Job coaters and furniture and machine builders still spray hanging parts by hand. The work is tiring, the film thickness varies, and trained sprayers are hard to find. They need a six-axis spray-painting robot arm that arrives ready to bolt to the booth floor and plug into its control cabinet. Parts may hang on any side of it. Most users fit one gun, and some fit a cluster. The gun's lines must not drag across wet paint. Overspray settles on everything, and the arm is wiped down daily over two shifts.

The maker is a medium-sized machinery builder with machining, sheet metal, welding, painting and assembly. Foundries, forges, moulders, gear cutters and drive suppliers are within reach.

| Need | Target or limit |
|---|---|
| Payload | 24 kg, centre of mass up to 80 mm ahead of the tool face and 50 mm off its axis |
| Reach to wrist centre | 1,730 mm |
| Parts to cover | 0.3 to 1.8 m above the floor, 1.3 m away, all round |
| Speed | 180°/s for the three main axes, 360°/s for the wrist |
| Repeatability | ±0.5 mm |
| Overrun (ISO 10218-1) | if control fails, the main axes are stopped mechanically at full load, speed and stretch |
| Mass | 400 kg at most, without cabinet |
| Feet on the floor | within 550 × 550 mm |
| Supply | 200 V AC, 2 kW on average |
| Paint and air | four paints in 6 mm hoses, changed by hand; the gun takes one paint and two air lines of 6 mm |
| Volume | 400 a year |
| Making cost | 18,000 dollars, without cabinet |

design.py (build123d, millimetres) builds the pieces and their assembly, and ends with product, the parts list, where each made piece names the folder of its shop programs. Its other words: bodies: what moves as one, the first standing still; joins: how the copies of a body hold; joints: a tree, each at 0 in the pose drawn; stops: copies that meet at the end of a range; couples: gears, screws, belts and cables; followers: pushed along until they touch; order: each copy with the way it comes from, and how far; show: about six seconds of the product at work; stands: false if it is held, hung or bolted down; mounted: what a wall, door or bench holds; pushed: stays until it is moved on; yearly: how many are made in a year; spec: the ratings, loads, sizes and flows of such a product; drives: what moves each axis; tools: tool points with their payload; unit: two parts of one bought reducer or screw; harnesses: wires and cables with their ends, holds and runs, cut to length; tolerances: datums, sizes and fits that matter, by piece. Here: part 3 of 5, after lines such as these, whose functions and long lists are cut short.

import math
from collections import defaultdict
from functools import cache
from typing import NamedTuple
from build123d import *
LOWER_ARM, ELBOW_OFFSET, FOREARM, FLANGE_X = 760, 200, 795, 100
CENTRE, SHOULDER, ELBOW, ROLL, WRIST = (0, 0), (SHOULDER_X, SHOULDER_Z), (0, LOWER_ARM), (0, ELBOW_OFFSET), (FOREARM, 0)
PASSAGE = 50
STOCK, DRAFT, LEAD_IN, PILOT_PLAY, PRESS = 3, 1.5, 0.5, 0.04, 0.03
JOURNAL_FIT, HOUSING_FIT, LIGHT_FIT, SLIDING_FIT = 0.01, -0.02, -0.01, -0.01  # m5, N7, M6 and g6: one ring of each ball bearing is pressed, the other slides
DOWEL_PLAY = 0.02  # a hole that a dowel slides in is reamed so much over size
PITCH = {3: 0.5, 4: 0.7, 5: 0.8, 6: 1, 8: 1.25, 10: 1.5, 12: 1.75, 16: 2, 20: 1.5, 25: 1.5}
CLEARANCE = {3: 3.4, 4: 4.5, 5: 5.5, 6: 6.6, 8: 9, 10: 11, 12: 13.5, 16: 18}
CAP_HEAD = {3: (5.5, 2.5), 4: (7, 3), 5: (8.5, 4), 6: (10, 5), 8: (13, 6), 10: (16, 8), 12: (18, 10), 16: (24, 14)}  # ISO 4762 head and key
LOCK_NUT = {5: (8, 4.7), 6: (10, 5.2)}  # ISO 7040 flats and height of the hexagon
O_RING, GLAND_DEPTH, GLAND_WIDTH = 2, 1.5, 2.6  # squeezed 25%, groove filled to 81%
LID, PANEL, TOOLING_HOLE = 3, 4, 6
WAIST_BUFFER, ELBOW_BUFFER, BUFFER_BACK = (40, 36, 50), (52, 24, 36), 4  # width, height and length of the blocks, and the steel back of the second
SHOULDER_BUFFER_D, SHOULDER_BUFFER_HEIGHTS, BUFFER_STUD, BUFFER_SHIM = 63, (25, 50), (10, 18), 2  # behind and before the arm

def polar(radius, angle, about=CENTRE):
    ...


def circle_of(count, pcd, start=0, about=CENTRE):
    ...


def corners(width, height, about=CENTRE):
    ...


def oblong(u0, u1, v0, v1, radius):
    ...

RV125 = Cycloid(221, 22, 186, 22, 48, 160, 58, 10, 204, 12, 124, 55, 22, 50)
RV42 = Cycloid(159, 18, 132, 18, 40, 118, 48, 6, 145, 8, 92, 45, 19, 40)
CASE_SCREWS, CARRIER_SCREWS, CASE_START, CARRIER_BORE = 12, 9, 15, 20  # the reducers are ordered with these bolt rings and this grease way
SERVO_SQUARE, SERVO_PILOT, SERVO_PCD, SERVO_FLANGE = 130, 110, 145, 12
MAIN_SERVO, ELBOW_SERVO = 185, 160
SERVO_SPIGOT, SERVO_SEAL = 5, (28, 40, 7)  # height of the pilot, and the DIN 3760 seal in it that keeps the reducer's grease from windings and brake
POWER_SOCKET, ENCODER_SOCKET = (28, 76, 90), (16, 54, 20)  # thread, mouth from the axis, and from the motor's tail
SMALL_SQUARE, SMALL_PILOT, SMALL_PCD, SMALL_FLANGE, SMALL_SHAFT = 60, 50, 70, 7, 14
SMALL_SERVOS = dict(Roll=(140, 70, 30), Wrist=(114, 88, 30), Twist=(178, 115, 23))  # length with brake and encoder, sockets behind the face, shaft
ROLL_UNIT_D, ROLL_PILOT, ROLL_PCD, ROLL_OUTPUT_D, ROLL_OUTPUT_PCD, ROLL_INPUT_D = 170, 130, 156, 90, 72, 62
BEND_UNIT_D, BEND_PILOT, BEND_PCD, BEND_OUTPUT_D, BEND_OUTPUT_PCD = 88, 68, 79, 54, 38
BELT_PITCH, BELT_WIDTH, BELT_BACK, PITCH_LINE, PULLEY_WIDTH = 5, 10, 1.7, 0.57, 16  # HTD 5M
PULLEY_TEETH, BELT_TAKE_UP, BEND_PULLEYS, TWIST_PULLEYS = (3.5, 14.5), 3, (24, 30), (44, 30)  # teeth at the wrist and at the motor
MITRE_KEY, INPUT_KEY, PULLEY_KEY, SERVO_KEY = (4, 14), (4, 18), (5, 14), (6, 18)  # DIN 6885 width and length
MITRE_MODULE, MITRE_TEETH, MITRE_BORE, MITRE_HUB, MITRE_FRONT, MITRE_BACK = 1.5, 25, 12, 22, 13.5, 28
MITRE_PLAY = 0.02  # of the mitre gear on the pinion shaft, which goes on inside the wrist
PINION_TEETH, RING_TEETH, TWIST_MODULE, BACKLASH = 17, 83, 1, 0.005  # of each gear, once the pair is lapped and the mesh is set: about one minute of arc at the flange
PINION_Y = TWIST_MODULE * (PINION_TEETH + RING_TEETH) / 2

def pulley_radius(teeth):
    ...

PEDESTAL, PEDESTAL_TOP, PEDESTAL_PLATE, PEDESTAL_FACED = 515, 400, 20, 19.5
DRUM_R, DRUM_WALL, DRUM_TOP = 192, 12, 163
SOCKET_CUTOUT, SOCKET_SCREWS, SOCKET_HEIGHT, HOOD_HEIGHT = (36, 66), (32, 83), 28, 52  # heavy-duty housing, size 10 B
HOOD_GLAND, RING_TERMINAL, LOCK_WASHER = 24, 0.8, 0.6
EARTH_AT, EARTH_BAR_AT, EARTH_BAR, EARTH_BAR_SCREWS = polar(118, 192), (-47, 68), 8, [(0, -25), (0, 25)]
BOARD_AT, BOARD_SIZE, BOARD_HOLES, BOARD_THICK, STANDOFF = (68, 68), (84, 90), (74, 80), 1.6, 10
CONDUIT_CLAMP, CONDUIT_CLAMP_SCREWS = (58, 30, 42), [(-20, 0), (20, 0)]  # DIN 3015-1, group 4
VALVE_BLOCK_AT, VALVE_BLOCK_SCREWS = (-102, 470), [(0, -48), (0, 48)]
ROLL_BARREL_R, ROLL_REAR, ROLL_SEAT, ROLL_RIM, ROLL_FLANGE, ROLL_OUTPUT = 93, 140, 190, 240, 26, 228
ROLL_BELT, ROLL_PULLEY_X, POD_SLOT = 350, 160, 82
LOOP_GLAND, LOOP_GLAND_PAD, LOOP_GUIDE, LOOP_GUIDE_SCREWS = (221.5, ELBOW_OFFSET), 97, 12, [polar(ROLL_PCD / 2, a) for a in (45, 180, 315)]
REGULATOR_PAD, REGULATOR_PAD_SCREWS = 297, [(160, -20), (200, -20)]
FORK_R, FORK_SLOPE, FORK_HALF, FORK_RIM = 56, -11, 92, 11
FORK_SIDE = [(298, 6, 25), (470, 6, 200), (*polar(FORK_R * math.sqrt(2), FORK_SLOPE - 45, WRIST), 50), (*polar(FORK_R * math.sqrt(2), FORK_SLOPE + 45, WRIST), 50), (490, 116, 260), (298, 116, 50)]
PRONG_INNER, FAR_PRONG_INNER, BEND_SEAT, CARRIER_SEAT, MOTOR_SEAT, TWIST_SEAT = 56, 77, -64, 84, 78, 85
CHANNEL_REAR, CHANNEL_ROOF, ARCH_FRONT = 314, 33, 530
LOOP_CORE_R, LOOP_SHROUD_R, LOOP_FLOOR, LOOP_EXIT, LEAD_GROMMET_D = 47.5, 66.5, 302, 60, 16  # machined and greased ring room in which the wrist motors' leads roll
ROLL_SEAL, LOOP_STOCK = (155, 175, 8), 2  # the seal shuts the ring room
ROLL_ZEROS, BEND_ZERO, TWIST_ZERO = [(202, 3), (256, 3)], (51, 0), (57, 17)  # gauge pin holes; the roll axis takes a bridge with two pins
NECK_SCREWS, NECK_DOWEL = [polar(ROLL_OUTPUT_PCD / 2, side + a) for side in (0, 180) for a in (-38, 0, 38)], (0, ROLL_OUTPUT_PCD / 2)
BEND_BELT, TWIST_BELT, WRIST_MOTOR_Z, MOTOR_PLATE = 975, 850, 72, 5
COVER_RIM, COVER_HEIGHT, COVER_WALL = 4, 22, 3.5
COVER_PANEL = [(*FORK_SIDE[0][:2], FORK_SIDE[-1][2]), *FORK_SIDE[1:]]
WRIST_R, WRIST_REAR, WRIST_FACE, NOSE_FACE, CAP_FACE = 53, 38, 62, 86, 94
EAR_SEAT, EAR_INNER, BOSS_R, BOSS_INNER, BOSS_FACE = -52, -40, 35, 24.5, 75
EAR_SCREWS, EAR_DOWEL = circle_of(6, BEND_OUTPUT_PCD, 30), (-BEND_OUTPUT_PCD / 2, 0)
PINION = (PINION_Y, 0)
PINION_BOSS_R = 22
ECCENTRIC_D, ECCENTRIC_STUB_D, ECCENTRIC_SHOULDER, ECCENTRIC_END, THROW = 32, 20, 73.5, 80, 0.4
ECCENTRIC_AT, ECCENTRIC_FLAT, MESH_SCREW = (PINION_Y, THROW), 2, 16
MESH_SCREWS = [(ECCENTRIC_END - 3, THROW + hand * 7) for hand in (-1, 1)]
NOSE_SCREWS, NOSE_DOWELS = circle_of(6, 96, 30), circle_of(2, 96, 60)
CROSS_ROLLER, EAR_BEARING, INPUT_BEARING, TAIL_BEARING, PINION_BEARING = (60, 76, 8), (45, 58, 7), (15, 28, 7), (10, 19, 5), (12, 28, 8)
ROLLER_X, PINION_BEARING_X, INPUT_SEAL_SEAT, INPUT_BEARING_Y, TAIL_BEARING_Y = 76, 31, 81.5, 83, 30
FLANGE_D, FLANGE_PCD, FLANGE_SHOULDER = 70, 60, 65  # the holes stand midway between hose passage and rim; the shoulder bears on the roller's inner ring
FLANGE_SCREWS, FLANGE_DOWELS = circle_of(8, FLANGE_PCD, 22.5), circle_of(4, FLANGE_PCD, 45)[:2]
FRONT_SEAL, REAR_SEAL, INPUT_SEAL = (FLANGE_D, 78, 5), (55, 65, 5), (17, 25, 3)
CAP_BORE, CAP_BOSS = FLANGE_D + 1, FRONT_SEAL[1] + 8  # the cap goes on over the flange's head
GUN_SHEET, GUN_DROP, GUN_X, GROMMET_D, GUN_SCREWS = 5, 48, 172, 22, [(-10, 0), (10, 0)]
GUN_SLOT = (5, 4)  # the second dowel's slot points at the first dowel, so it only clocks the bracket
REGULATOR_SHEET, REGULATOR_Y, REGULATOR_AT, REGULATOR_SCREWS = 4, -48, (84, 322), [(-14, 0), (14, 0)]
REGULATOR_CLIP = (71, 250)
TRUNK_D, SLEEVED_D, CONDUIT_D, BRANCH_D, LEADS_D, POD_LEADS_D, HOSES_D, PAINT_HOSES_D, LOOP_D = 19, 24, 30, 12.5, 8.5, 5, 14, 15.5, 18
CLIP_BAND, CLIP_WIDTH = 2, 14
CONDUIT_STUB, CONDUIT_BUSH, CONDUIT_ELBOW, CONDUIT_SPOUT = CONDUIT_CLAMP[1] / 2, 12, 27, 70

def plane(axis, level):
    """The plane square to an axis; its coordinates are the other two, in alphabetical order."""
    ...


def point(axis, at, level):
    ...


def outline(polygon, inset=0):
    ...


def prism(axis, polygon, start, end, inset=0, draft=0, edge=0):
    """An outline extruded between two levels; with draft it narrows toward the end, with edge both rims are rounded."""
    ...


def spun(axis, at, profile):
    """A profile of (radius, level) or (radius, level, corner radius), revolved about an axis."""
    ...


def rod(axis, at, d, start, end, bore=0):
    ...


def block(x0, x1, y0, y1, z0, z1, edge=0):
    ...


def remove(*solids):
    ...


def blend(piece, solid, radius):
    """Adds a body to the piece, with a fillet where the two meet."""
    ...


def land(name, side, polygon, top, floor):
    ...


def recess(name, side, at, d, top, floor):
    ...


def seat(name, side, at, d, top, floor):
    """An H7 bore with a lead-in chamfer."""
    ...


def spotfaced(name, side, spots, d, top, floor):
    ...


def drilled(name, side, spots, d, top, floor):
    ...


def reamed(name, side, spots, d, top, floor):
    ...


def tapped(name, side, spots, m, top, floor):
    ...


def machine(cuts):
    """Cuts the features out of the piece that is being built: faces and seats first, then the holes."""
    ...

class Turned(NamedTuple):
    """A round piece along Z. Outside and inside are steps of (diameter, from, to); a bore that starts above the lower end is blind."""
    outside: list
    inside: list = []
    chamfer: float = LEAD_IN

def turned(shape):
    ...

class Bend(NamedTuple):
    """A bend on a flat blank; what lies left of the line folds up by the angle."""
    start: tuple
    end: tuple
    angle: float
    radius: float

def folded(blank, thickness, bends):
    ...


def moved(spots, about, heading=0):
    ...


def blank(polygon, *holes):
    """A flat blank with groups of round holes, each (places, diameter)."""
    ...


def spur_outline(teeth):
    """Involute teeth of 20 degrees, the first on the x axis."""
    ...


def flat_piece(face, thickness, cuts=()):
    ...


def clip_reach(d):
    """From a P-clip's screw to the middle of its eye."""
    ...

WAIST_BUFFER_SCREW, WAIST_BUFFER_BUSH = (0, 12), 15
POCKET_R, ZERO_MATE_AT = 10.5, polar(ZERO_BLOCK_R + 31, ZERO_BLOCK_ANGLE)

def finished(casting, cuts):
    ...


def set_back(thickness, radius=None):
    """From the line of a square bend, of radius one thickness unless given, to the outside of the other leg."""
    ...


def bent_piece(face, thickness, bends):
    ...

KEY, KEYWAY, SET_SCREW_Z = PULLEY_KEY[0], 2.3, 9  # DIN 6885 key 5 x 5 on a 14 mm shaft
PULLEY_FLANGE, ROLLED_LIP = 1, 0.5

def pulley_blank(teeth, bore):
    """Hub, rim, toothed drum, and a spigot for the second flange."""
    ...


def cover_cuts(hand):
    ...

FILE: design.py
@cache
def cover_casting(hand):
    """A side cover: a screwed rim and a raised panel over the belt. The far one is the near one's mirror image."""
    with BuildPart() as piece:
        add(prism("Z", FORK_SIDE, -2, COVER_RIM, draft=3))
        add(prism("Z", COVER_PANEL, COVER_RIM, COVER_HEIGHT, inset=FORK_RIM - 1, draft=8))
        fillet(piece.faces().sort_by(Axis.Z)[-1].edges(), 6)
        remove(prism("Z", COVER_PANEL, -3, COVER_HEIGHT - COVER_WALL, inset=FORK_RIM + 2, draft=8))
        fillet(piece.edges().filter_by_position(Axis.Z, COVER_HEIGHT - COVER_WALL - 0.01, COVER_HEIGHT - COVER_WALL + 0.01), 2.5)
        if hand < 0:
            mirror(about=Plane.XY, mode=Mode.REPLACE)
    return piece.part


def make_near_cover():
    return finished(cover_casting(1), cover_cuts(1))


def make_far_cover():
    return finished(cover_casting(-1), cover_cuts(-1))


# ================================================================ wrist
GEAR_ROOM, MITRE_ROOM, TAIL_CAP_D, TAIL_CAP_SEAT = 46, 29.5, 50, 26  # floors of the two gear rooms, and the cap in the second
BEARING_SHIM, INPUT_SHIM, END_PLAY, GEAR_WASHER = 0.5, 0.5, 0.02, 1.25
WRIST_GREASE = (PINION_Y + 8, 0)  # grease goes in at the nose, through both gear rooms, and out at the plug behind the pinion
WRIST_BODY_CUTS = [
    land("gear case face", "+X", oblong(-85, 105, -85, 85, 32), WRIST_FACE + 2, WRIST_FACE),
    recess("ring gear room", "+X", CENTRE, TWIST_MODULE * (RING_TEETH + 2) + 3, WRIST_FACE, GEAR_ROOM),
    seat("rear seal seat", "+X", CENTRE, REAR_SEAL[1], GEAR_ROOM, GEAR_ROOM - REAR_SEAL[2]),
    recess("hose passage", "+X", CENTRE, REAR_SEAL[0] + 2, GEAR_ROOM - REAR_SEAL[2], WRIST_REAR - 1),
    seat("eccentric sleeve seat", "+X", ECCENTRIC_AT, ECCENTRIC_D, WRIST_FACE, PINION_BEARING_X - BEARING_SHIM - END_PLAY),
    spotfaced("pinion shaft way", "+X", [PINION], 23, PINION_BEARING_X, 14),
    tapped("nose screws", "+X", NOSE_SCREWS, 4, WRIST_FACE, WRIST_FACE - 13),
    reamed("nose dowels", "+X", NOSE_DOWELS, 4, WRIST_FACE, WRIST_FACE - 5),
    recess("boss face", "+Y", CENTRE, 2 * BOSS_R + 4, BOSS_FACE + 2, BOSS_FACE),
    seat("ear bearing seat", "+Y", CENTRE, EAR_BEARING[1] + HOUSING_FIT, BOSS_FACE, BOSS_FACE - EAR_BEARING[2]),
    recess("mitre gear room", "+Y", CENTRE, 55, BOSS_FACE - EAR_BEARING[2], MITRE_ROOM),
    seat("tail cap seat", "+Y", CENTRE, TAIL_CAP_D, MITRE_ROOM, BOSS_INNER - 1),
    recess("tail cap face", "-Y", CENTRE, TAIL_CAP_D + 7, BOSS_INNER - 1, TAIL_CAP_SEAT),
    spotfaced("ear screw seats", "+Y", [CENTRE], TAIL_CAP_D - 1, EAR_INNER + 4, EAR_INNER),
    recess("ear face", "-Y", CENTRE, 74, EAR_SEAT - 4, EAR_SEAT - 2),
    seat("bend output pilot", "-Y", CENTRE, BEND_OUTPUT_D, EAR_SEAT - 2, EAR_SEAT),
    drilled("ear screws", "-Y", EAR_SCREWS, CLEARANCE[6], EAR_SEAT, EAR_INNER + 1),
    reamed("ear dowel", "-Y", [EAR_DOWEL], 6 + DOWEL_PLAY, EAR_SEAT, EAR_INNER + 1),
    reamed("bend zero pin hole", "-Y", [BEND_ZERO], 4, -WRIST_R, 5 - WRIST_R),
    tapped("driver hole and grease outlet", "-X", [PINION], 10, -BOSS_R, 11 - BOSS_R),
]


def gear_case_outline():
    """The ring gear's circle and the pinion's, joined by their tangents."""
    lean = math.degrees(math.acos((WRIST_R - PINION_BOSS_R) / PINION_Y))
    a, b, c, d = polar(WRIST_R, lean), polar(WRIST_R, -lean), polar(PINION_BOSS_R, -lean, PINION), polar(PINION_BOSS_R, lean, PINION)
    return Face(Wire([Edge.make_three_point_arc(a, (-WRIST_R, 0), b), Edge.make_line(b, c), Edge.make_three_point_arc(c, (PINION_Y + PINION_BOSS_R, 0), d), Edge.make_line(d, a)]))


@cache
def wrist_body_casting():
    with BuildPart() as piece:
        extrude(plane("X", WRIST_REAR) * gear_case_outline(), WRIST_FACE + 2 - WRIST_REAR, dir=(1, 0, 0))
        fillet(piece.faces().sort_by(Axis.X)[0].edges(), 4)
        add(spun("Y", CENTRE, [(0, BOSS_INNER), (BOSS_R, BOSS_INNER, 4), (BOSS_R, BOSS_FACE + 2), (0, BOSS_FACE + 2)]))
        blend(piece, prism("Y", [(0, -28, 5), (46, -20, 5), (46, 20, 5), (0, 28, 5)], 30, 71, edge=4), 1)
        add(spun("Y", CENTRE, [(0, EAR_SEAT - 4), (34, EAR_SEAT - 4), (34, EAR_INNER + 2, 3), (0, EAR_INNER + 2)]))
        add(prism("Y", [(0, -31, 0), (48, -31, 0), (48, 31, 0), (0, 31, 0)], -60, EAR_INNER + 1) & rod("X", CENTRE, 2 * WRIST_R - 2, 0, 50))
        remove(rod("X", CENTRE, 52, 36, 70), rod("X", CENTRE, 82, GEAR_ROOM + STOCK, 70), rod("Y", CENTRE, TAIL_CAP_D - 2 * STOCK, 20, 80))
    return piece.part


def make_wrist_body():
    return finished(wrist_body_casting(), WRIST_BODY_CUTS)


def ear_ring_blank():
    """It spreads the load of the six screw heads over the wrist's ear."""
    with BuildSketch() as sketch:
        Circle(TAIL_CAP_D / 2 - 1)
        Circle(12, mode=Mode.SUBTRACT)
    return sketch.face()


EAR_RING_CUTS = [drilled("screws", "+Z", EAR_SCREWS, CLEARANCE[6], LID, -1)]


def make_ear_ring():
    return flat_piece(ear_ring_blank(), LID, EAR_RING_CUTS)


NOSE = NOSE_FACE - WRIST_FACE
ROLLER_SEAT, ROLLER_FRONT = ROLLER_X - WRIST_FACE, ROLLER_X + CROSS_ROLLER[2]
WRIST_NOSE_CUTS = [seat("crossed roller seat", "+Z", CENTRE, CROSS_ROLLER[1], NOSE, ROLLER_SEAT), recess("hub room", "+Z", CENTRE, 70, ROLLER_SEAT, -0.5),
                   drilled("nose screws", "+Z", NOSE_SCREWS, CLEARANCE[4], NOSE, -0.5), tapped("grease port", "+Z", [WRIST_GREASE], 6, NOSE, NOSE - 8), reamed("twist zero pin hole", "+Z", [TWIST_ZERO], 4, NOSE, NOSE - 8),
                   reamed("nose dowels", "+Z", NOSE_DOWELS, 4, NOSE, -1),  # reamed through into the wrist body; the cap covers them
                   seat("eccentric sleeve seat", "-Z", ECCENTRIC_AT, ECCENTRIC_D, 0, ECCENTRIC_SHOULDER - WRIST_FACE),
                   recess("room for its stub", "-Z", ECCENTRIC_AT, ECCENTRIC_STUB_D + 2, ECCENTRIC_SHOULDER - WRIST_FACE, ECCENTRIC_END + 0.5 - WRIST_FACE),
                   tapped("mesh screws", "+X", [(z, x - WRIST_FACE) for x, z in MESH_SCREWS], 4, PINION_Y + PINION_BOSS_R, PINION_Y + ECCENTRIC_FLAT)]


def make_wrist_nose():
    return flat_piece(gear_case_outline(), NOSE, WRIST_NOSE_CUTS)


CAP_GAP, CAP_RIM = 0.2, NOSE_FACE + 4.5  # the cap's spigot centres it and bears on the roller's outer ring, however narrow; liquid gasket fills the gap
WRIST_CAP = Turned([(CROSS_ROLLER[1] - PILOT_PLAY, ROLLER_FRONT, NOSE_FACE + CAP_GAP), (2 * WRIST_R, NOSE_FACE + CAP_GAP, CAP_RIM), (CAP_BOSS, CAP_RIM, CAP_FACE)],
                   [(CAP_BORE, ROLLER_FRONT, CAP_FACE - FRONT_SEAL[2]), (FRONT_SEAL[1], CAP_FACE - FRONT_SEAL[2], CAP_FACE)])
WRIST_CAP_CUTS = [drilled("nose screws", "+Z", NOSE_SCREWS, CLEARANCE[4], CAP_RIM, NOSE_FACE - 0.5)]


def make_wrist_cap():
    return finished(turned(WRIST_CAP), WRIST_CAP_CUTS)


TOOL_FLANGE = Turned([(REAR_SEAL[0], WRIST_REAR + 1, 48), (58 + 2 * PRESS, 48, ROLLER_X - 1), (CROSS_ROLLER[0], ROLLER_X - 1, ROLLER_FRONT), (FLANGE_SHOULDER, ROLLER_FRONT, 87), (FLANGE_D, 87, FLANGE_X)], [(PASSAGE, WRIST_REAR + 1, FLANGE_X)], 0.4)
TOOL_FLANGE_CUTS = [tapped("tool screws", "+Z", FLANGE_SCREWS, 4, FLANGE_X, FLANGE_X - 9), reamed("tool dowels", "+Z", FLANGE_DOWELS, 4, FLANGE_X, FLANGE_X - 5)]


def make_tool_flange():
    return finished(turned(TOOL_FLANGE), TOOL_FLANGE_CUTS)


RING_GEAR_FACE, PINION_FACE = (48, 60), (47, 61)
RING_GEAR = Turned([(TWIST_MODULE * (RING_TEETH + 2), *RING_GEAR_FACE), (66, 60, ROLLER_X)], [(58, 48, ROLLER_X - 2), (60.6, ROLLER_X - 2, ROLLER_X)], 0.3)
PINION_SHAFT = Turned([(MITRE_BORE - MITRE_PLAY, MITRE_FRONT + 0.5, MITRE_BACK + 1), (PINION_BEARING[0] + JOURNAL_FIT, MITRE_BACK + 1, PINION_BEARING_X + PINION_BEARING[2]), (14, PINION_BEARING_X + PINION_BEARING[2], PINION_FACE[0]),
                       (TWIST_MODULE * (PINION_TEETH + 2), *PINION_FACE), (14, PINION_FACE[1], WRIST_FACE), (PINION_BEARING[0] + JOURNAL_FIT, WRIST_FACE, WRIST_FACE + PINION_BEARING[2])], [], 0.3)


def geared(shape, teeth, face):
    with BuildPart() as piece:
        add(turned(shape))
        with BuildSketch(Plane.XY.offset(face[0])):
            Circle(TWIST_MODULE * teeth)
            add(spur_outline(teeth), mode=Mode.SUBTRACT)
        extrude(amount=face[1] - face[0], mode=Mode.SUBTRACT)
    return piece.part


def make_ring_gear():
    return geared(RING_GEAR, RING_TEETH, RING_GEAR_FACE)


def key_seat(d, width, start, end):
    return land("key seat", "+X", oblong(-width / 2, width / 2, start, end, width / 2), d / 2 + 0.7, d / 2 - 0.6 * width)


# Square-ended keys bear over their whole length; their seats run out of the shaft's end.
PINION_SHAFT_CUTS = [key_seat(MITRE_BORE, MITRE_KEY[0], MITRE_FRONT - MITRE_KEY[0], MITRE_BACK + MITRE_KEY[0] / 2), tapped("gear screw", "-Z", [CENTRE], 4, MITRE_FRONT + 0.5, MITRE_FRONT + 10.5)]


def make_pinion_shaft():
    return finished(geared(PINION_SHAFT, PINION_TEETH, PINION_FACE), PINION_SHAFT_CUTS)


ECCENTRIC_STUB, ECCENTRIC_LENGTH, ECCENTRIC_FLOOR = [ECCENTRIC_END - x for x in (ECCENTRIC_SHOULDER, PINION_BEARING_X, WRIST_FACE + PINION_BEARING[2])]
ECCENTRIC_SLEEVE = Turned([(ECCENTRIC_STUB_D, 0, ECCENTRIC_STUB), (ECCENTRIC_D + 2 * SLIDING_FIT, ECCENTRIC_STUB, ECCENTRIC_LENGTH)], [(22, ECCENTRIC_FLOOR - 1, ECCENTRIC_LENGTH)])
ECCENTRIC_SLEEVE_CUTS = [seat("bearing bore", "+Z", (0, THROW), PINION_BEARING[1], ECCENTRIC_LENGTH, ECCENTRIC_FLOOR), drilled("grease way", "+Z", [(6.5, 0)], 4, ECCENTRIC_FLOOR - 1, ECCENTRIC_STUB - 1),
                         land("window for the ring gear", "-X", oblong(-26, 26, ECCENTRIC_END - PINION_FACE[1], ECCENTRIC_END - PINION_FACE[0], 6.5), -ECCENTRIC_D / 2, -3),
                         land("flat for the mesh screws", "+X", oblong(-20, 20, -8, ECCENTRIC_STUB, 6.5), ECCENTRIC_STUB_D / 2, ECCENTRIC_FLAT)]


def make_eccentric_sleeve():
    """It carries both bearings of the pinion. Two set screws on its flat turn it and then lock it against each other: 15 degrees either way move the pinion 0.1 into or out of mesh."""
    return finished(turned(ECCENTRIC_SLEEVE), ECCENTRIC_SLEEVE_CUTS)


COLLAR = PINION_Y + MITRE_BACK + INPUT_SHIM
INPUT_KEY_START, PULLEY_KEY_START = PINION_Y + MITRE_BACK - INPUT_KEY[1], FORK_HALF + PULLEY_WIDTH - PULLEY_KEY[1]
TWIST_SHAFT = Turned([(TAIL_BEARING[0] + SLIDING_FIT, TAIL_BEARING_Y, 36), (MITRE_BORE + SLIDING_FIT, 36, PINION_Y + MITRE_FRONT), (MITRE_BORE + JOURNAL_FIT, PINION_Y + MITRE_FRONT, COLLAR), (INPUT_SEAL[0], COLLAR, INPUT_BEARING_Y),
                      (INPUT_BEARING[0] + JOURNAL_FIT, INPUT_BEARING_Y, FORK_HALF), (SMALL_SHAFT + JOURNAL_FIT, FORK_HALF, FORK_HALF + PULLEY_WIDTH)], [], 0.3)  # its two bearings straddle the mitre gears
TWIST_SHAFT_CUTS = [key_seat(SMALL_SHAFT, KEY, PULLEY_KEY_START - KEY / 2, FORK_HALF + PULLEY_WIDTH + KEY), key_seat(MITRE_BORE, INPUT_KEY[0], INPUT_KEY_START, PINION_Y + MITRE_BACK)]


def make_twist_shaft():
    return finished(turned(TWIST_SHAFT), TWIST_SHAFT_CUTS)


TAIL_CAP = Turned([(TAIL_CAP_D + 5, BOSS_INNER, TAIL_CAP_SEAT), (TAIL_CAP_D + 2 * PRESS, TAIL_CAP_SEAT, MITRE_ROOM), (24, MITRE_ROOM, TAIL_BEARING_Y + TAIL_BEARING[2])],
                  [(16, TAIL_BEARING_Y - 1.5, TAIL_BEARING_Y), (TAIL_BEARING[1] + LIGHT_FIT, TAIL_BEARING_Y, TAIL_BEARING_Y + TAIL_BEARING[2])], 0.3)


def make_tail_cap():
    return finished(turned(TAIL_CAP), [])


EAR_FLOAT, CIRCLIP_Y = BOSS_FACE + 0.5, INPUT_BEARING_Y + INPUT_BEARING[2]  # the ear bearing floats on the carrier, since the bend reducer locates the wrist
CIRCLIP_GROOVE = (29.4, CIRCLIP_Y, CIRCLIP_Y + 1.3)  # DIN 472, bore 28
BEARING_CARRIER = Turned([(EAR_BEARING[0] + 2 * SLIDING_FIT, BOSS_FACE - EAR_BEARING[2], EAR_FLOAT), (48, EAR_FLOAT, FAR_PRONG_INNER), (54 - PILOT_PLAY, FAR_PRONG_INNER, CARRIER_SEAT), (80, CARRIER_SEAT, CARRIER_SEAT + 5), (40, CARRIER_SEAT + 5, FORK_HALF + 1)],
                         [(41, BOSS_FACE - EAR_BEARING[2], 71.5), (INPUT_SEAL[1], 71.5, INPUT_SEAL_SEAT), (22, INPUT_SEAL_SEAT, INPUT_BEARING_Y), (INPUT_BEARING[1], INPUT_BEARING_Y, FORK_HALF + 1)])
BEARING_CARRIER_CUTS = [drilled("screws", "+Z", circle_of(4, 68, 45), CLEARANCE[4], CARRIER_SEAT + 5, CARRIER_SEAT - 0.5)]


def make_bearing_carrier():
    with BuildPart() as piece:
        add(turned(BEARING_CARRIER))
        remove(rod("Z", CENTRE, *CIRCLIP_GROOVE))
        machine(BEARING_CARRIER_CUTS)
    return piece.part


# ================================================================ painting equipment
GUN_BEND = set_back(GUN_SHEET) - GUN_DROP - GUN_SHEET
GUN_ROOT, GUN_TIP = 24, 14  # half widths
GUN_BENDS = [Bend((GUN_ROOT, GUN_BEND), (-GUN_ROOT, GUN_BEND), 90, GUN_SHEET)]


def gun_bracket_blank():
    gun = GUN_BEND + set_back(GUN_SHEET) - GUN_X
    with BuildSketch() as sketch:
        Circle(FLANGE_D / 2 + 3)
        edge = [(GUN_TIP, gun - 20, 5), (GUN_ROOT, GUN_BEND - 14, 20), (GUN_ROOT, -10, 0)]
        add(outline(edge + [(-u, v, radius) for u, v, radius in edge[::-1]]))
        Circle(GROMMET_D / 2, mode=Mode.SUBTRACT)
        with Locations(*FLANGE_SCREWS):
            Circle(CLEARANCE[4] / 2, mode=Mode.SUBTRACT)
        with Locations(*[(0, gun + u) for u, _ in GUN_SCREWS]):
            Circle(CLEARANCE[5] / 2, mode=Mode.SUBTRACT)
    return sketch.face()


GUN_BRACKET_CUTS = [reamed("dowel holes", "-Z", FLANGE_DOWELS, 4, 0, GUN_SHEET + 1)]

def make_gun_bracket():
    with BuildPart() as piece:
        add(folded(gun_bracket_blank(), GUN_SHEET, GUN_BENDS))
        machine(GUN_BRACKET_CUTS)
        with BuildSketch():
            with Locations(FLANGE_DOWELS[1]):
                SlotOverall(*GUN_SLOT)
        extrude(amount=GUN_SHEET, mode=Mode.SUBTRACT)
    return piece.part


REGULATOR_BEND = REGULATOR_PAD + set_back(REGULATOR_SHEET)
REGULATOR_BENDS = [Bend((212, REGULATOR_BEND), (148, REGULATOR_BEND), -90, REGULATOR_SHEET)]


def regulator_bracket_blank():
    foot = [(x, REGULATOR_BEND + set_back(REGULATOR_SHEET) - REGULATOR_SHEET - (y - REGULATOR_Y)) for x, y in REGULATOR_PAD_SCREWS]
    return blank([(148, 258, 4), (212, 258, 4), (212, 308, 2), (222, 308, 4), (226, 382, 4), (162, 394, 4), (62, 334, 4), (62, 240, 4), (100, 240, 4), (112, 308, 4), (148, 308, 2)], ([*foot, REGULATOR_CLIP], CLEARANCE[6]), (moved(REGULATOR_SCREWS, REGULATOR_AT), CLEARANCE[5]))


def make_regulator_bracket():
    return bent_piece(regulator_bracket_blank(), REGULATOR_SHEET, REGULATOR_BENDS)


# ================================================================ bought parts, modelled to their outside sizes
def built(solids, hollows=()):
    with BuildPart() as piece:
        add(solids)
        if hollows:
            remove(*hollows)
    return piece.part


def hexagon(flats, start, end, axis="Z", at=CENTRE):
    return prism(axis, [(*p, 0) for p in circle_of(6, flats / math.cos(math.pi / 6), 0, at)], start, end)


def holes(spots, d, start, end, axis="Z"):
    return [rod(axis, at, d, start, end) for at in spots]


def threads(spots, d, start, end, axis="Z", male=False, pitch=None):
    return [{"male": male, "d": d, "pitch": pitch or PITCH[d], "from": point(axis, at, start), "to": point(axis, at, end)} for at in spots]


def make_screw(m, length):
    head, key = CAP_HEAD[m]
    return built([spun("Z", CENTRE, [(0, -length), (m / 2 - 0.4, -length), (m / 2, 0.4 - length), (m / 2, 0), (head / 2, 0), (head / 2, 0.9 * m), (head / 2 - 0.09 * m, m), (0, m)])], [hexagon(key, 0.45 * m, m)])


def make_set_screw(m, length=None):
    return built([turned(Turned([(m, -(length or m), 0)], [], 0.3))], [hexagon(m / 2, -0.4 * m, 0)])


def make_washer(bore, outside, thickness):
    return built([rod("Z", CENTRE, outside, 0, thickness, bore)])


def make_dowel(d, length):
    return built([turned(Turned([(d, 0, length)], [], d / 10))])


def make_circlip():
    return built([rod("Z", CENTRE, CIRCLIP_GROOVE[0], 0, 1.2, 24)], [block(0, 20, -4, 4, 0, 1.2)])


def make_shoulder_buffer(height):
    (m, stud), r = BUFFER_STUD, SHOULDER_BUFFER_D / 2
    return built([spun("Z", CENTRE, [(0, -stud), (m / 2, -stud), (m / 2, 0), (r, 0), (r, height, 1), (0, height)])])


def make_waist_buffer():
    """Its back, at the origin, bears on the end of the pocket; the screw only keeps it there."""
    width, height, length = WAIST_BUFFER
    return built([prism("Z", [(-width / 2, 0, POCKET_R - 1), (width / 2, 0, POCKET_R - 1), (width / 2, length, 0), (-width / 2, length, 0)], 0, height)],
                 [rod("Z", WAIST_BUFFER_SCREW, CLEARANCE[6], 0, height), rod("Z", WAIST_BUFFER_SCREW, 11, WAIST_BUFFER_BUSH, height)])


def make_elbow_buffer():
    width, height, length = ELBOW_BUFFER
    return built([prism("Z", [(*p, 2) for p in corners(width, height)], 0, length)], [rod("Z", CENTRE, CLEARANCE[5], 0, length), rod("Z", CENTRE, 9, BUFFER_BACK, length)])


def make_waist_seal():
    """A V-ring as fitted: it is stretched a tenth over the drum, and its lip, bent down 2 mm, runs under the skirt at z = 0."""
    r = DRUM_R - 2.9
    return built([spun("Z", CENTRE, [(r, -9), (r + 5, -9), (r + 5, -4.5), (r + 2.5, -4), (r + 6.5, -0.8), (r + 5.7, 0), (r, -3.5)])])


def make_conduit_clamp():
    """Both jaws and the steel cover plate; the conduit runs along y."""
    length, width, height = CONDUIT_CLAMP
    return built([prism("Z", [(*p, 4) for p in corners(length, width)], 0, height + LID)], [rod("Y", (0, height / 2), CONDUIT_D, -width, width), *holes(CONDUIT_CLAMP_SCREWS, CLEARANCE[6], 0, height + LID)])


def make_outlet_elbow():
    return built([rod("Z", CENTRE, 20, -10, 0), rod("Z", CENTRE, 26, 0, 17), Pos(0, 0, 17) * Solid.make_sphere(13.2), spun("X", (0, 17), [(0, -38), (13.5, -38, 4), (13.5, -22), (12, -22), (12, 0), (0, 0)])])


def make_gland_nut():
    return built([hexagon(24, 0, 5)], [rod("Z", CENTRE, 20, 0, 5)])


def make_earth_lock_washer():
    return make_washer(5.3, 10, LOCK_WASHER)


def make_earth_bar():
    return built([block(-4.5, 4.5, -30, 30, 0, EARTH_BAR)], holes(EARTH_BAR_SCREWS, CLEARANCE[4], 0, EARTH_BAR))


def make_anchor():
    return built([rod("Z", CENTRE, 12, -PEDESTAL_PLATE, 26), rod("Z", CENTRE, 24, 0, 2.5), hexagon(18, 2.5, 13)])  # the 100 mm that stand in the concrete are left off


def make_ring(bore, outside, width):
    return built([turned(Turned([(outside, 0, width)], [(bore, 0, width)], 0.3))])


def make_inner_ring(bore, outside, width):
    return built([rod("Z", CENTRE, bore + 0.32 * (outside - bore), 0, width, bore)])


def make_outer_ring(bore, outside, width):
    return built([rod("Z", CENTRE, outside, 0, width, bore + 0.32 * (outside - bore) + 0.1)])


def make_lip_seal(bore, outside, width):
    return built([rod("Z", CENTRE, outside, 0, width, bore)], [rod("Z", CENTRE, outside - 3, 0, width - 2, bore + 3)])


def make_o_ring(unit):
    return built([Solid.make_torus(unit.body_d / 2 - 0.8, 1)])


def make_face_o_ring(bore):
    return built([Pos(0, 0, GLAND_DEPTH / 2) * Solid.make_torus(bore / 2 + O_RING / 2, O_RING / 2)])


def make_pulley_flange(teeth):
    _, rim, _, spigot = pulley_blank(teeth, SMALL_SHAFT).outside
    return built([rod("Z", CENTRE, rim[0], spigot[1], spigot[1] + PULLEY_FLANGE, spigot[0] + PILOT_PLAY)])


def make_lock_nut(m):
    flats, height = LOCK_NUT[m]
    return built([hexagon(flats, 0, height), rod("Z", CENTRE, flats - 1, height, height + 0.3 * m)], [rod("Z", CENTRE, m, 0, 2 * m)])


def key_on_shaft(d, start, width=KEY, length=12, square=False):
    return prism("X", oblong(-width / 2, width / 2, start, start + length, 0 if square else width / 2), d / 2 - 0.6 * width, d / 2 + 0.4 * width)


def make_mitre_key():
    return built([key_on_shaft(MITRE_BORE, MITRE_BACK - MITRE_KEY[1], *MITRE_KEY, square=True)])


def make_input_key():
    return built([key_on_shaft(MITRE_BORE, INPUT_KEY_START, *INPUT_KEY)])


def make_key():
    return built([key_on_shaft(SMALL_SHAFT, PULLEY_KEY_START, *PULLEY_KEY, square=True)])


def cycloid_levels(unit):
    """Where the two main bearings begin, their width, and the thickness of each lobed disc between them."""
    width = unit.flange / 2
    return (-6, unit.front - 7 - width), width, (unit.front - 3 - 2 * width) / 2


def cranks(unit):
    return circle_of(3, unit.carrier_d * 0.6, 20)


def posts(unit):
    return circle_of(3, unit.carrier_d * 0.68, 80)


def make_cycloid_case(unit):
    levels, width, _ = cycloid_levels(unit)
    inside = [(unit.body_d - 10, -unit.rear, levels[0] + width), (unit.carrier_d + 5, levels[0] + width, levels[1]), (unit.body_d - 10, levels[1], unit.front - 7), (unit.carrier_d + 0.06, unit.front - 7, unit.front)]
    shell = turned(Turned([(unit.body_d - PILOT_PLAY, -unit.rear, 0), (unit.flange_d, 0, unit.flange), (unit.body_d, unit.flange, unit.front)], inside))
    return built([shell], [rod("Z", CENTRE, unit.body_d + 2, -11.3, -8.7, unit.body_d - 3.2), *holes(circle_of(CASE_SCREWS, unit.case_pcd, CASE_START), CLEARANCE[unit.case_m], 0, unit.flange)])


def make_cycloid_carrier(unit):
    levels, width, _ = cycloid_levels(unit)
    d = unit.carrier_d - PILOT_PLAY
    plates = [rod("Z", CENTRE, d, levels[0] - 2, levels[0] + width, unit.shaft_d + 15), turned(Turned([(d, levels[1], unit.output)], [(CARRIER_BORE - 2, levels[1], unit.output)]))]
    return built(plates + holes(posts(unit), unit.carrier_d * 0.2, 0, levels[1] + 1), holes(circle_of(CARRIER_SCREWS, unit.carrier_pcd), unit.carrier_m, unit.output - 22, unit.output))


def make_cycloid_bearing(unit):
    return make_ring(unit.carrier_d + 0.06, unit.body_d - 10, cycloid_levels(unit)[1])


def make_cycloid_disc(unit):
    thick = cycloid_levels(unit)[2]
    return built([rod("Z", CENTRE, unit.carrier_d + 3, 0, thick, unit.shaft_d + 18)], holes(posts(unit), unit.carrier_d * 0.2 + 5, 0, thick) + holes(cranks(unit), 18, 0, thick))


def make_cycloid_crank(unit):
    levels, width, _ = cycloid_levels(unit)
    return built([rod("Z", CENTRE, 18, levels[0] + width, levels[1])])


def make_input_gear(unit):
    """Drawn from the motor's face, like the rotor that it is keyed to."""
    shell = turned(Turned([(unit.shaft_d + 13, 9, unit.shaft + 4), (22, unit.shaft + 4, unit.shaft + 16)], [(unit.shaft_d + 0.02, 9, unit.shaft), (CLEARANCE[6], unit.shaft, unit.shaft + 16)]))
    return built([shell], [block(0, unit.shaft_d / 2 + 2.8, -SERVO_KEY[0] / 2, SERVO_KEY[0] / 2, 9, unit.shaft - 8)])


def make_servo_stator(length):
    end, half, (thread, mouth, back) = 78 - length, SERVO_SQUARE / 2, POWER_SOCKET
    with BuildPart() as piece:
        with BuildSketch():
            Rectangle(SERVO_SQUARE, SERVO_SQUARE)
            Circle(83, mode=Mode.INTERSECT)
        extrude(amount=-SERVO_FLANGE)
        with BuildSketch():
            Rectangle(SERVO_SQUARE - 6, SERVO_SQUARE - 6)
            Circle(73, mode=Mode.INTERSECT)
            with PolarLocations(SERVO_PCD / 2 + 4, 4, 45):
                Circle(13, mode=Mode.SUBTRACT)
            with GridLocations(28, SERVO_SQUARE - 2, 2, 2):
                Circle(5, mode=Mode.SUBTRACT)
        extrude(amount=end)
        add([turned(Turned([(SERVO_PILOT - PILOT_PLAY, -1, SERVO_SPIGOT)])), prism("X", [(*p, 4) for p in corners(38, 24, (0, back - length))], -55, -half - 2), rod("X", (0, back - length), thread, -mouth, -half),
             *holes(corners(30, 16, (0, back - length)), 5, -half - 3, -half, "X")])
        remove(rod("Z", CENTRE, 66, end, -14), rod("Z", CENTRE, SERVO_SEAL[0] + 0.1, -14, SERVO_SPIGOT), *holes(circle_of(4, SERVO_PCD, 45), CLEARANCE[8], -SERVO_FLANGE, 0))
        remove(rod("Z", CENTRE, SERVO_SEAL[1], SERVO_SPIGOT - SERVO_SEAL[2], SERVO_SPIGOT))
    return piece.part


def make_servo_rotor(length, unit):
    shaft = turned(Turned([(16, 30 - length, 80 - length), (64, 80 - length, -14.1), (SERVO_SEAL[0], -14.1, 8), (unit.shaft_d, 8, unit.shaft)]))
    return built([shaft, key_on_shaft(unit.shaft_d, 12, *SERVO_KEY)], [rod("Z", CENTRE, 6, unit.shaft - 18, unit.shaft)])


def make_servo_brake():
    shell = spun("Z", CENTRE, [(8.05, -40), (57, -40, 4), (57, -22), (61, -22), (61, 0), (8.05, 0)])
    return built([shell, *holes(circle_of(4, 102, 45), 9, -43, -39)], holes(circle_of(24, 124, 7.5), 6, -22, -4))


def make_servo_encoder():
    thread, mouth, back = ENCODER_SOCKET
    return built([spun("Z", CENTRE, [(0, 0), (40, 0, 3), (43, 38), (0, 38)]), prism("X", [(*p, 3) for p in corners(26, 26, (0, back))], -30, -45), rod("X", (0, back), thread, -mouth, -40),
                  *holes(corners(19, 19, (0, back)), 4, -46, -44, "X")], [rod("Z", CENTRE, 56, 14, 38)])


def make_elbow_plug(socket, plug):
    shell, elbow, outlet = plug
    return built([turned(Turned([(shell + 2, -8, 5), (shell - 5, 5, elbow)])), Pos(0, 0, elbow) * Solid.make_sphere(shell / 2 - 2),
                  spun("X", (0, elbow), [(0, 0), (shell / 2 - 3, 0), (shell / 2 - 5, outlet - 10), (shell / 2 - 3, outlet - 10), (shell / 2 - 3, outlet, 1), (0, outlet)])], [rod("Z", CENTRE, socket[0], -8, 0)])


def make_small_stator(size):
    length, sockets, _ = SMALL_SERVOS[size]
    with BuildPart() as piece:
        with BuildSketch():
            Rectangle(SMALL_SQUARE, SMALL_SQUARE)
            Circle(39.5, mode=Mode.INTERSECT)
        extrude(amount=-SMALL_FLANGE)
        with BuildSketch():
            Rectangle(SMALL_SQUARE, SMALL_SQUARE)
            Rectangle(SMALL_SQUARE + 1, SMALL_SQUARE + 1, rotation=45, mode=Mode.INTERSECT)
        extrude(amount=6 - length)
        add([rod("Z", CENTRE, SMALL_PILOT - 0.1, -length, 3), block(28, 32, -10, 10, -sockets - 20, 20 - sockets)])
        remove(rod("Z", CENTRE, 32, 52 - length, -10), rod("Z", CENTRE, SMALL_SHAFT + 0.1, 14 - length, 3), *holes(circle_of(4, SMALL_PCD, 45), CLEARANCE[4], -SMALL_FLANGE, 0))
    return piece.part


def make_small_rotor(size):
    length, _, shaft = SMALL_SERVOS[size]
    return built([turned(Turned([(SMALL_SHAFT, 15 - length, 52.1 - length), (31, 52.1 - length, -10.1), (SMALL_SHAFT - 0.02, -10.1, shaft)])), key_on_shaft(SMALL_SHAFT, shaft - 18.5, length=18)])


def make_roll_case():
    return built([turned(Turned([(ROLL_PILOT - PILOT_PLAY, -6, 0), (ROLL_UNIT_D, 0, ROLL_FLANGE), (ROLL_OUTPUT_D + 8, ROLL_FLANGE, 31)], [(ROLL_INPUT_D + 0.1, -6, 2), (116.1, 2, 23), (ROLL_OUTPUT_D + 0.1, 23, 31)]))],
                 holes(circle_of(8, ROLL_PCD, 22.5), CLEARANCE[6], 0, ROLL_FLANGE) + holes(LOOP_GUIDE_SCREWS, 4, ROLL_FLANGE - 8, ROLL_FLANGE))


def make_roll_output():
    face = ROLL_OUTPUT - ROLL_SEAT
    return built([turned(Turned([(116, 2.1, 22.9), (ROLL_OUTPUT_D - PILOT_PLAY, 22.9, face)], [(99, 2.1, 15), (56, 15, face)]))], holes(NECK_SCREWS, 8, face - 15, face) + holes([NECK_DOWEL], 6 + DOWEL_PLAY, face - 8, face))


def make_roll_input():
    start = ROLL_PULLEY_X + sum(PULLEY_TEETH) - PULLEY_WIDTH - ROLL_SEAT
    return built([turned(Turned([(ROLL_INPUT_D - 0.02, start, 2.1), (98, 2.1, 14)], [(55, start, 14)])), key_on_shaft(ROLL_INPUT_D, start + 2)])


def make_bend_case():
    return built([turned(Turned([(66, -26, -8), (BEND_UNIT_D, -8, 0), (BEND_PILOT - PILOT_PLAY, 0, 8)], [(SMALL_SHAFT + 0.1, -26, -20), (60.1, -20, 4), (BEND_OUTPUT_D + 0.1, 4, 8)]))], holes(circle_of(8, BEND_PCD, 22.5), CLEARANCE[4], -8, 0))


def make_bend_output():
    face = EAR_SEAT - BEND_SEAT
    return built([turned(Turned([(60, -19.9, 3.9), (BEND_OUTPUT_D - PILOT_PLAY, 3.9, face)]))], [rod("Z", CENTRE, 50, -20, -6), *holes(EAR_SCREWS, 6, face - 12, face), rod("Z", EAR_DOWEL, 6 + DOWEL_PLAY, face - 8, face)])


def make_bend_input():
    end = -FORK_HALF - PULLEY_WIDTH - BEND_SEAT
    return built([turned(Turned([(SMALL_SHAFT - 0.02, end, -19.9), (49, -19.9, -7)])), key_on_shaft(SMALL_SHAFT, end + 2)])


def make_belt(centres, first, second):
    def loop(extra):
        a, b = pulley_radius(first) + extra, pulley_radius(second) + extra
        lean = math.degrees(math.acos((a - b) / centres))
        p, q, r, s = polar(a, lean), polar(a, -lean), polar(b, -lean, (centres, 0)), polar(b, lean, (centres, 0))
        return Wire([Edge.make_three_point_arc(p, (-a, 0), q), Edge.make_line(q, r), Edge.make_three_point_arc(r, (centres + b, 0), s), Edge.make_line(s, p)])

    return flat_piece(Face(loop(BELT_BACK), [loop(0.01)]), BELT_WIDTH)


def make_mitre_gear():
    """Its apex is the origin, and a tooth stands on the x axis."""
    pitch, slant = MITRE_MODULE * MITRE_TEETH / 2, math.sqrt(0.5)
    tip, root = MITRE_MODULE * slant, 1.25 * MITRE_MODULE * slant
    flank = [(-1.25, 0.48), (0, 0.8), (1.3, 1.45)]
    gap = [Vector(pitch + h * MITRE_MODULE * slant, way * w * MITRE_MODULE, pitch - h * MITRE_MODULE * slant) for way in (1, -1) for h, w in flank[::way]]
    cutter = Solid.make_loft([Wire.make_polygon([p * f for p in gap]) for f in (0.6, 1.05)], ruled=True)
    wheel = spun("Z", CENTRE, [(MITRE_BORE / 2, MITRE_FRONT), (12, MITRE_FRONT), (0.72 * (pitch + tip), 0.72 * (pitch - tip)), (pitch + tip, pitch - tip), (pitch - root - 0.5, pitch + root + 0.5),
                               (MITRE_HUB / 2, pitch + root + 0.5), (MITRE_HUB / 2, MITRE_BACK), (MITRE_BORE / 2, MITRE_BACK)])
    keyway = block(0, MITRE_BORE / 2 + 1.8, -MITRE_KEY[0] / 2, MITRE_KEY[0] / 2, 0, MITRE_BACK)
    return built([wheel], [keyway, *(cutter.rotate(Axis.Z, 360 * (k + 0.5) / MITRE_TEETH) for k in range(MITRE_TEETH))])


def make_p_clip(d):
    """DIN 3016, rubber lined; the origin lies under its screw, and the eye runs along y."""
    eye, half = (clip_reach(d), d / 2 + CLIP_BAND), CLIP_WIDTH / 2
    return built([rod("Y", eye, d + 2 * CLIP_BAND - 0.2, -half, half), prism("Z", [(-half, -half, 5), (eye[0], -half, 0), (eye[0], half, 0), (-half, half, 5)], 0, CLIP_BAND)],
                 [rod("Y", eye, d, -half, half), rod("Z", CENTRE, CLEARANCE[6], 0, CLIP_BAND)])


def make_gland(bore, m=20):
    return built([rod("Z", CENTRE, m, -8, 0), hexagon(m + 4, 0, 5), spun("Z", CENTRE, [(0, 5), (m / 2 + 2, 5), (m / 2 + 2, 20, 4), (0, 20)])], [rod("Z", CENTRE, bore, -8, 20)])


def make_conduit_fitting():
    return built([rod("Z", CENTRE, 25, -8, 0), hexagon(SLEEVED_D + 6, 0, 6), rod("Z", CENTRE, SLEEVED_D + 5, 6, 28)], [rod("Z", CENTRE, 19, -8, 6), rod("Z", CENTRE, SLEEVED_D, 4, 28)])


def make_conduit(length, bundle):
    """Its elbow leads the hoses out along y, over the battery box."""
    ring = Face(Wire.make_circle(CONDUIT_D / 2), [Wire.make_circle(CONDUIT_D / 2 - 2.5)])
    elbow, spout = Solid.revolve(ring, 90, Axis((0, CONDUIT_ELBOW, 0), (1, 0, 0))), (0, -CONDUIT_ELBOW)
    return built([rod("Z", CENTRE, CONDUIT_D, 0, length, bundle), elbow, rod("Y", spout, CONDUIT_D, CONDUIT_ELBOW, CONDUIT_SPOUT, bundle)],
                 [rod("Z", CENTRE, CONDUIT_D - 5, 0, length - CONDUIT_BUSH), rod("Y", spout, CONDUIT_D - 5, CONDUIT_ELBOW, CONDUIT_SPOUT - CONDUIT_BUSH)])


def make_lead_grommet():
    wall = CHANNEL_REAR - LOOP_FLOOR
    return built([spun("Z", CENTRE, [(LEAD_GROMMET_D / 2 - 0.5, -wall), (LEAD_GROMMET_D / 2, -wall), (LEAD_GROMMET_D / 2, 0), (LEAD_GROMMET_D / 2 + 1, 0), (LEAD_GROMMET_D / 2 + 1, 2), (LEADS_D / 2, 2), (LEADS_D / 2, -wall / 2, 10)])])


def make_hose_grommet():
    return built([turned(Turned([(GROMMET_D + 2, -2, 0), (GROMMET_D, 0, GUN_SHEET), (GROMMET_D + 6, GUN_SHEET, GUN_SHEET + 2)], [(HOSES_D, -2, GUN_SHEET + 2)]))])


def make_user_socket():
    return built([turned(Turned([(20, -12, 0), (32, 0, 3), (27, 3, 22)], [], 1))])


def make_air_fitting():
    return built([rod("Z", CENTRE, 10, -7, 20), hexagon(14, 0, 14)], [rod("Z", CENTRE, 6, -7, 20)])


def make_bulkhead_socket():
    return built([prism("Z", [(*p, 4) for p in corners(43, 93)], 0, 4), prism("Z", [(*p, 5) for p in corners(43, 73)], 4, SOCKET_HEIGHT), prism("Z", [(*p, 3) for p in corners(34, 64)], -6, 0)], holes(corners(*SOCKET_SCREWS), CLEARANCE[4], 0, 4))


def make_plug_hood():
    shell = prism("X", [(-36.5, 0, 3.5), (36.5, 0, 3.5), (36.5, HOOD_HEIGHT - 20, 14), (8, HOOD_HEIGHT, 8), (-36.5, HOOD_HEIGHT, 8)], -21.5, 21.5, edge=3)
    lever = prism("X", [(-5, -12, 4), (5, -12, 4), (9, 14, 8), (46, 22, 2), (46, 31, 2), (-5, 22, 8)], -24, 24) - block(-21.6, 21.6, -10, 41, -20, 40)
    gland = [hexagon(32, HOOD_HEIGHT - 1, HOOD_HEIGHT + 6, at=(0, -13)), rod("Z", (0, -13), 29, HOOD_HEIGHT, HOOD_HEIGHT + HOOD_GLAND), hexagon(32, HOOD_HEIGHT + 10, HOOD_HEIGHT + 21, at=(0, -13))]
    return built([shell, lever, rod("X", (0, 12), 7, -26, 26), *gland])


def make_standoff():
    return built([hexagon(5.5, 0, STANDOFF)], [rod("Z", CENTRE, 3, 0, STANDOFF)])


def make_battery_pack():
    return built([prism("Y", oblong(-15, 15, 0, 30, 7), -26, 26)])


VALVES = [-66, -22, 22, 66]
INLET_LEG, INLET_ANGLE = 14, 45  # angled fittings keep the paint hoses off the deck when the arm lies back
VALVE_INLETS = [Pos(-30, y, 11) * Rot(0, -INLET_ANGLE, 0) for y in VALVES]


def make_valve_block():
    """Four hand valves choose the colour for one outlet; trigger air and atomising air pass through. It stands on z = 0 and runs along y."""
    knobs = [spun("Z", (-8, y), [(0, 20), (15, 20), (15, 32, 2), (9, 36), (9, 40), (12, 40), (12, 54, 2), (0, 54)]) for y in VALVES]
    return built([block(-24, 8, -84, 84, 0, 22, edge=2), *knobs, *[hexagon(12, -34, -23, "X", (y, 11)) for y in VALVES], *[inlet * rod("Z", CENTRE, 10, 0, INLET_LEG) for inlet in VALVE_INLETS]],
                 holes(VALVE_BLOCK_SCREWS, CLEARANCE[6], 0, 22) + holes(VALVE_BLOCK_SCREWS, 11, 15, 60))


def make_regulator():
    """A diaphragm paint regulator with through ports for the two air lines; it stands on z = 0."""
    return built([block(-22, 22, -20, 20, 0, 40, edge=2), spun("Y", (0, 27), [(0, 18), (26, 18), (26, 28, 2), (12, 40, 6), (7, 40), (7, 54, 1), (0, 54)])], holes(REGULATOR_SCREWS, 5, 0, 10))


def make_spray_gun():
    """It stands on z = 0 and sprays along x."""
    nose = spun("X", (0, 20), [(0, -46), (11, -46, 2), (11, -34), (7, -34), (7, -28), (16, -28, 3), (16, 34), (19, 34, 1), (19, 46, 2), (13, 46), (12, 52), (0, 52)])
    horns = [prism("Y", [(48, 20 + v - 4, 0), (62, 20 + v - 2, 1), (62, 20 + v + 2, 1), (48, 20 + v + 4, 0)], -5, 5) for v in (-10, 10)]
    fittings = [hexagon(12, 39, 50, at=(-4, 0)), block(-22, 3, -6, 6, 49, 62, edge=2), hexagon(12, -12, 8, at=(29, 0)), block(16, 36, -6, 6, -24, -11, edge=2), block(2, 22, -30, -16, 14, 26, edge=2)]
    return built([block(-18, 26, -17, 17, 0, 40, edge=3), nose, *horns, *fittings], holes(GUN_SCREWS, 5, 0, 10))


# ================================================================ the pieces
BLUE, TEAL, YELLOW, BLACK = "#2a50c4 paint", "#1560bd paint", "#e0a010 paint", "#0c0c0e paint"
STEEL, IRON, CAST_ALLOY, ALLOY, GEAR_STEEL = "mild steel S235", "cast iron", "aluminium A356", "aluminium 6061-T6", "alloy steel 42CrMo4"
PIECES = {}


def made(material, finish, *names):
    for name in names:
        PIECES[name] = {"folder": name.lower().replace(" ", "_"), "material": material, "finish": finish}


def bought(name, catalogue, finish, material, grams, tapped_holes=()):
    PIECES[name] = {"bought": catalogue, "finish": finish, "material": material, "grams": grams, **({"threads": tapped_holes} if tapped_holes else {})}


made(STEEL, TEAL, "Pedestal foot", "Pedestal leg", "Pedestal rail", "Pedestal top")
made(IRON, BLUE, "Base")
made("ductile iron", BLUE, "Turret", "Lower arm")
made(CAST_ALLOY, BLUE, "Battery box", "Elbow housing", "Forearm", "Near cover", "Far cover", "Wrist body")
made(STEEL, BLUE, "Connector plate", "Battery lid", "Deck cover", "Outlet hood", "Shoulder lid", "Elbow lid", "Hatch", "Pod lid", "Wire lid")
made("structural steel S355", YELLOW, "Shipping bracket")
made(STEEL, "zinc steel", "Zero pointer", "Zero plate", "Stop pad", "Slide plate", "Nut plate", "Ear ring")
made("structural steel S355", "zinc steel", "Stop slider", "Waist dog")
made("steel C45", "blackened steel", "Pulley 44", "Eccentric sleeve")
made("PA12", "grey plastic", "Loop guide")
made(ALLOY, BLUE, "Shoulder plate", "Wrist nose", "Wrist cap")
made(ALLOY, "aluminium", "Guide sleeve", "Tail cap", "Pulley 24", "Pulley 30", "Open pulley 30", "Pulley 48")
made(GEAR_STEEL, "blackened steel", "Tool flange", "Ring gear", "Pinion shaft", "Twist shaft", "Bearing carrier")
made("stainless steel 304", "stainless steel", "Gun bracket", "Regulator bracket")
made("FR4", "green plastic", "Encoder board")

for size, unit, catalogue, masses in (("Main", RV125, "two-stage cycloidal reducer size 125, 145:1, 1225 N m, with input gear, case and carrier drilled to order", (4600, 6000, 360, 1400, 45, 260)),
                                      ("Elbow", RV42, "two-stage cycloidal reducer size 42, 126:1, 412 N m, with input gear, case and carrier drilled to order", (1800, 3200, 55, 620, 36, 190))):
    for part, grams in zip(("case", "carrier", "bearing", "disc", "crank", "input gear"), masses):
        bought(f"{size} reducer {part}", catalogue, "steel", "steel", grams)
    PIECES[f"{size} reducer carrier"]["threads"] = threads(circle_of(CARRIER_SCREWS, unit.carrier_pcd), unit.carrier_m, unit.output, unit.output - 22)

for size, length, unit, catalogue, kilos in (("Main", MAIN_SERVO, RV125, "AC servo motor 200 V 3 kW 9.5 N m 16 A at 3000 rpm, 5500 rpm at most, with shaft seal seat, 24 V brake and absolute encoder", 9.5),
                                             ("Elbow", ELBOW_SERVO, RV42, "AC servo motor 200 V 1.5 kW 4.8 N m 7.5 A at 3000 rpm, 5000 rpm at most, with shaft seal seat, 24 V brake and absolute encoder", 7.5)):
    bought(f"{size} motor stator", catalogue, BLACK, "steel", round(kilos * 570), threads([(0, POWER_SOCKET[2] - length)], POWER_SOCKET[0], -POWER_SOCKET[1], 9 - POWER_SOCKET[1], "X", True, 1.5))
    bought(f"{size} motor rotor", catalogue, "steel", "steel", round(kilos * 220), threads([CENTRE], 6, unit.shaft, unit.shaft - 18))
    bought(f"{size} motor brake", catalogue, BLACK, "steel", round(kilos * 170))
    bought(f"{size} motor encoder", catalogue, BLACK, "aluminium", round(kilos * 40), threads([(0, ENCODER_SOCKET[2])], ENCODER_SOCKET[0], -ENCODER_SOCKET[1], 9 - ENCODER_SOCKET[1], "X", True, 1))
for name, socket, pins, grams in (("Power plug", POWER_SOCKET, "6 pins, 630 V 28 A", 90), ("Encoder plug", ENCODER_SOCKET, "7 pins, screened", 25)):
    bought(name, f"keyed circular elbow plug, {pins}, M{socket[0]} coupling nut", BLACK, "aluminium", grams, threads([CENTRE], socket[0], -8, 0, pitch=1.5 if socket[0] > 20 else 1))
for size, catalogue, grams in (("Wrist", "AC servo motor 200 V 400 W 1.27 N m 2.4 A, 6000 rpm at most, with 24 V brake and absolute encoder", 1500),
                               ("Roll", "AC servo motor 200 V 600 W 1.9 N m 4.2 A, 6000 rpm at most, with 24 V brake and absolute encoder", 2000),
                               ("Twist", "AC servo gear motor 200 V 400 W 1.27 N m 2.4 A with 5:1 planetary gearbox of 3 arcmin play, 24 V brake and absolute encoder", 2400)):
    bought(f"{size} motor stator", catalogue, BLACK, "steel", grams * 0.75)
    bought(f"{size} motor rotor", catalogue, "steel", "steel", grams * 0.25)
ROLL_REDUCER = "hollow strain wave reducer size 40, 50:1, bored and drilled to order, with crossed roller bearing, output lip seal and non-contact input seals"
BEND_REDUCER = "strain wave reducer size 20, 100:1, sealed and oil-filled, drilled to order, with input shaft and crossed roller bearing"
bought("Roll reducer case", ROLL_REDUCER, "steel", "steel", 2400, threads(LOOP_GUIDE_SCREWS, 4, ROLL_FLANGE, ROLL_FLANGE - 8))
bought("Roll reducer output", ROLL_REDUCER, "steel", "steel", 1200, threads(NECK_SCREWS, 8, ROLL_OUTPUT - ROLL_SEAT, ROLL_OUTPUT - ROLL_SEAT - 15))
bought("Roll wave generator", ROLL_REDUCER, "steel", "steel", 700)
bought("Bend reducer case", BEND_REDUCER, "steel", "steel", 480)
bought("Bend reducer output", BEND_REDUCER, "steel", "steel", 400, threads(EAR_SCREWS, 6, EAR_SEAT - BEND_SEAT, EAR_SEAT - BEND_SEAT - 12))
bought("Bend wave generator", BEND_REDUCER, "steel", "steel", 200)
for name, length in (("Roll belt", ROLL_BELT), ("Bend belt", BEND_BELT), ("Twist belt", TWIST_BELT)):
    bought(name, f"timing belt HTD {length}-5M-{BELT_WIDTH}, polyurethane with steel cords", "black rubber", "rubber", round(length * 0.04))
for name, catalogue, grams in (("Flange bearing", "crossed roller bearing RA6008 60x76x8", 90), ("Ear bearing", "sealed ball bearing 6809-2RS 45x58x7", 40), ("Input bearing", "BEARING 6902", 18), ("Tail bearing", "BEARING 6800", 6), ("Pinion bearing", "BEARING 6001", 22)):
    bought(name + " inner", catalogue, "steel", "steel", round(grams * 0.3))
    bought(name + " outer", catalogue, "steel", "steel", round(grams * 0.7))
bought("Mitre gear", "carburised and ground stock mitre gear, module 1.5, 25 teeth, 12 N m, bore 12 with keyway", "steel", "steel", 55)
bought("Mitre shim", "shim ring 12x17x3, chosen to set the backlash", "steel", "steel", 3)
bought("Input shim", "shim ring 12x17x0.5, chosen to set the backlash", "steel", "steel", 0.5)
bought("Bearing shim", "shim ring DIN 988 22x32x0.5, chosen to set the end play", "steel", "steel", 1)
bought("Gear washer", "large washer 4.3x15x1.25", "zinc steel", "steel", 2)
bought("Circlip", "internal circlip DIN 472 28x1.2", "blackened steel", "spring steel", 2)
PIECES["Circlip"]["flexible"] = True
bought("Front lip seal", "radial shaft seal {}x{}x{} FKM".format(*FRONT_SEAL), "black rubber", "rubber FKM", 7)
bought("Rear lip seal", "radial shaft seal 55x65x5 FKM", "black rubber", "rubber FKM", 7)
bought("Input lip seal", "radial shaft seal 17x25x3 FKM", "black rubber", "rubber FKM", 2)
bought("Roll lip seal", "radial shaft seal {}x{}x{} FKM".format(*ROLL_SEAL), "black rubber", "rubber FKM", 45)
bought("Motor lip seal", "radial shaft seal {}x{}x{} FKM".format(*SERVO_SEAL), "black rubber", "rubber FKM", 8)
bought("Waist seal", "V-ring seal 375 L FKM", "black rubber", "rubber FKM", 65)
bought("Waist buffer", "polyurethane stop block {} x {} x {}, 95 Shore A, with a steel bush for M6".format(*WAIST_BUFFER), "black rubber", "rubber", 85)
bought("Elbow buffer", "polyurethane stop block {} x {} x {}, 95 Shore A, on a steel back with a hole for M5".format(*ELBOW_BUFFER), "black rubber", "rubber", 80)
SHOULDER_BUFFER_NAMES = ("Shoulder buffer", "Long shoulder buffer")
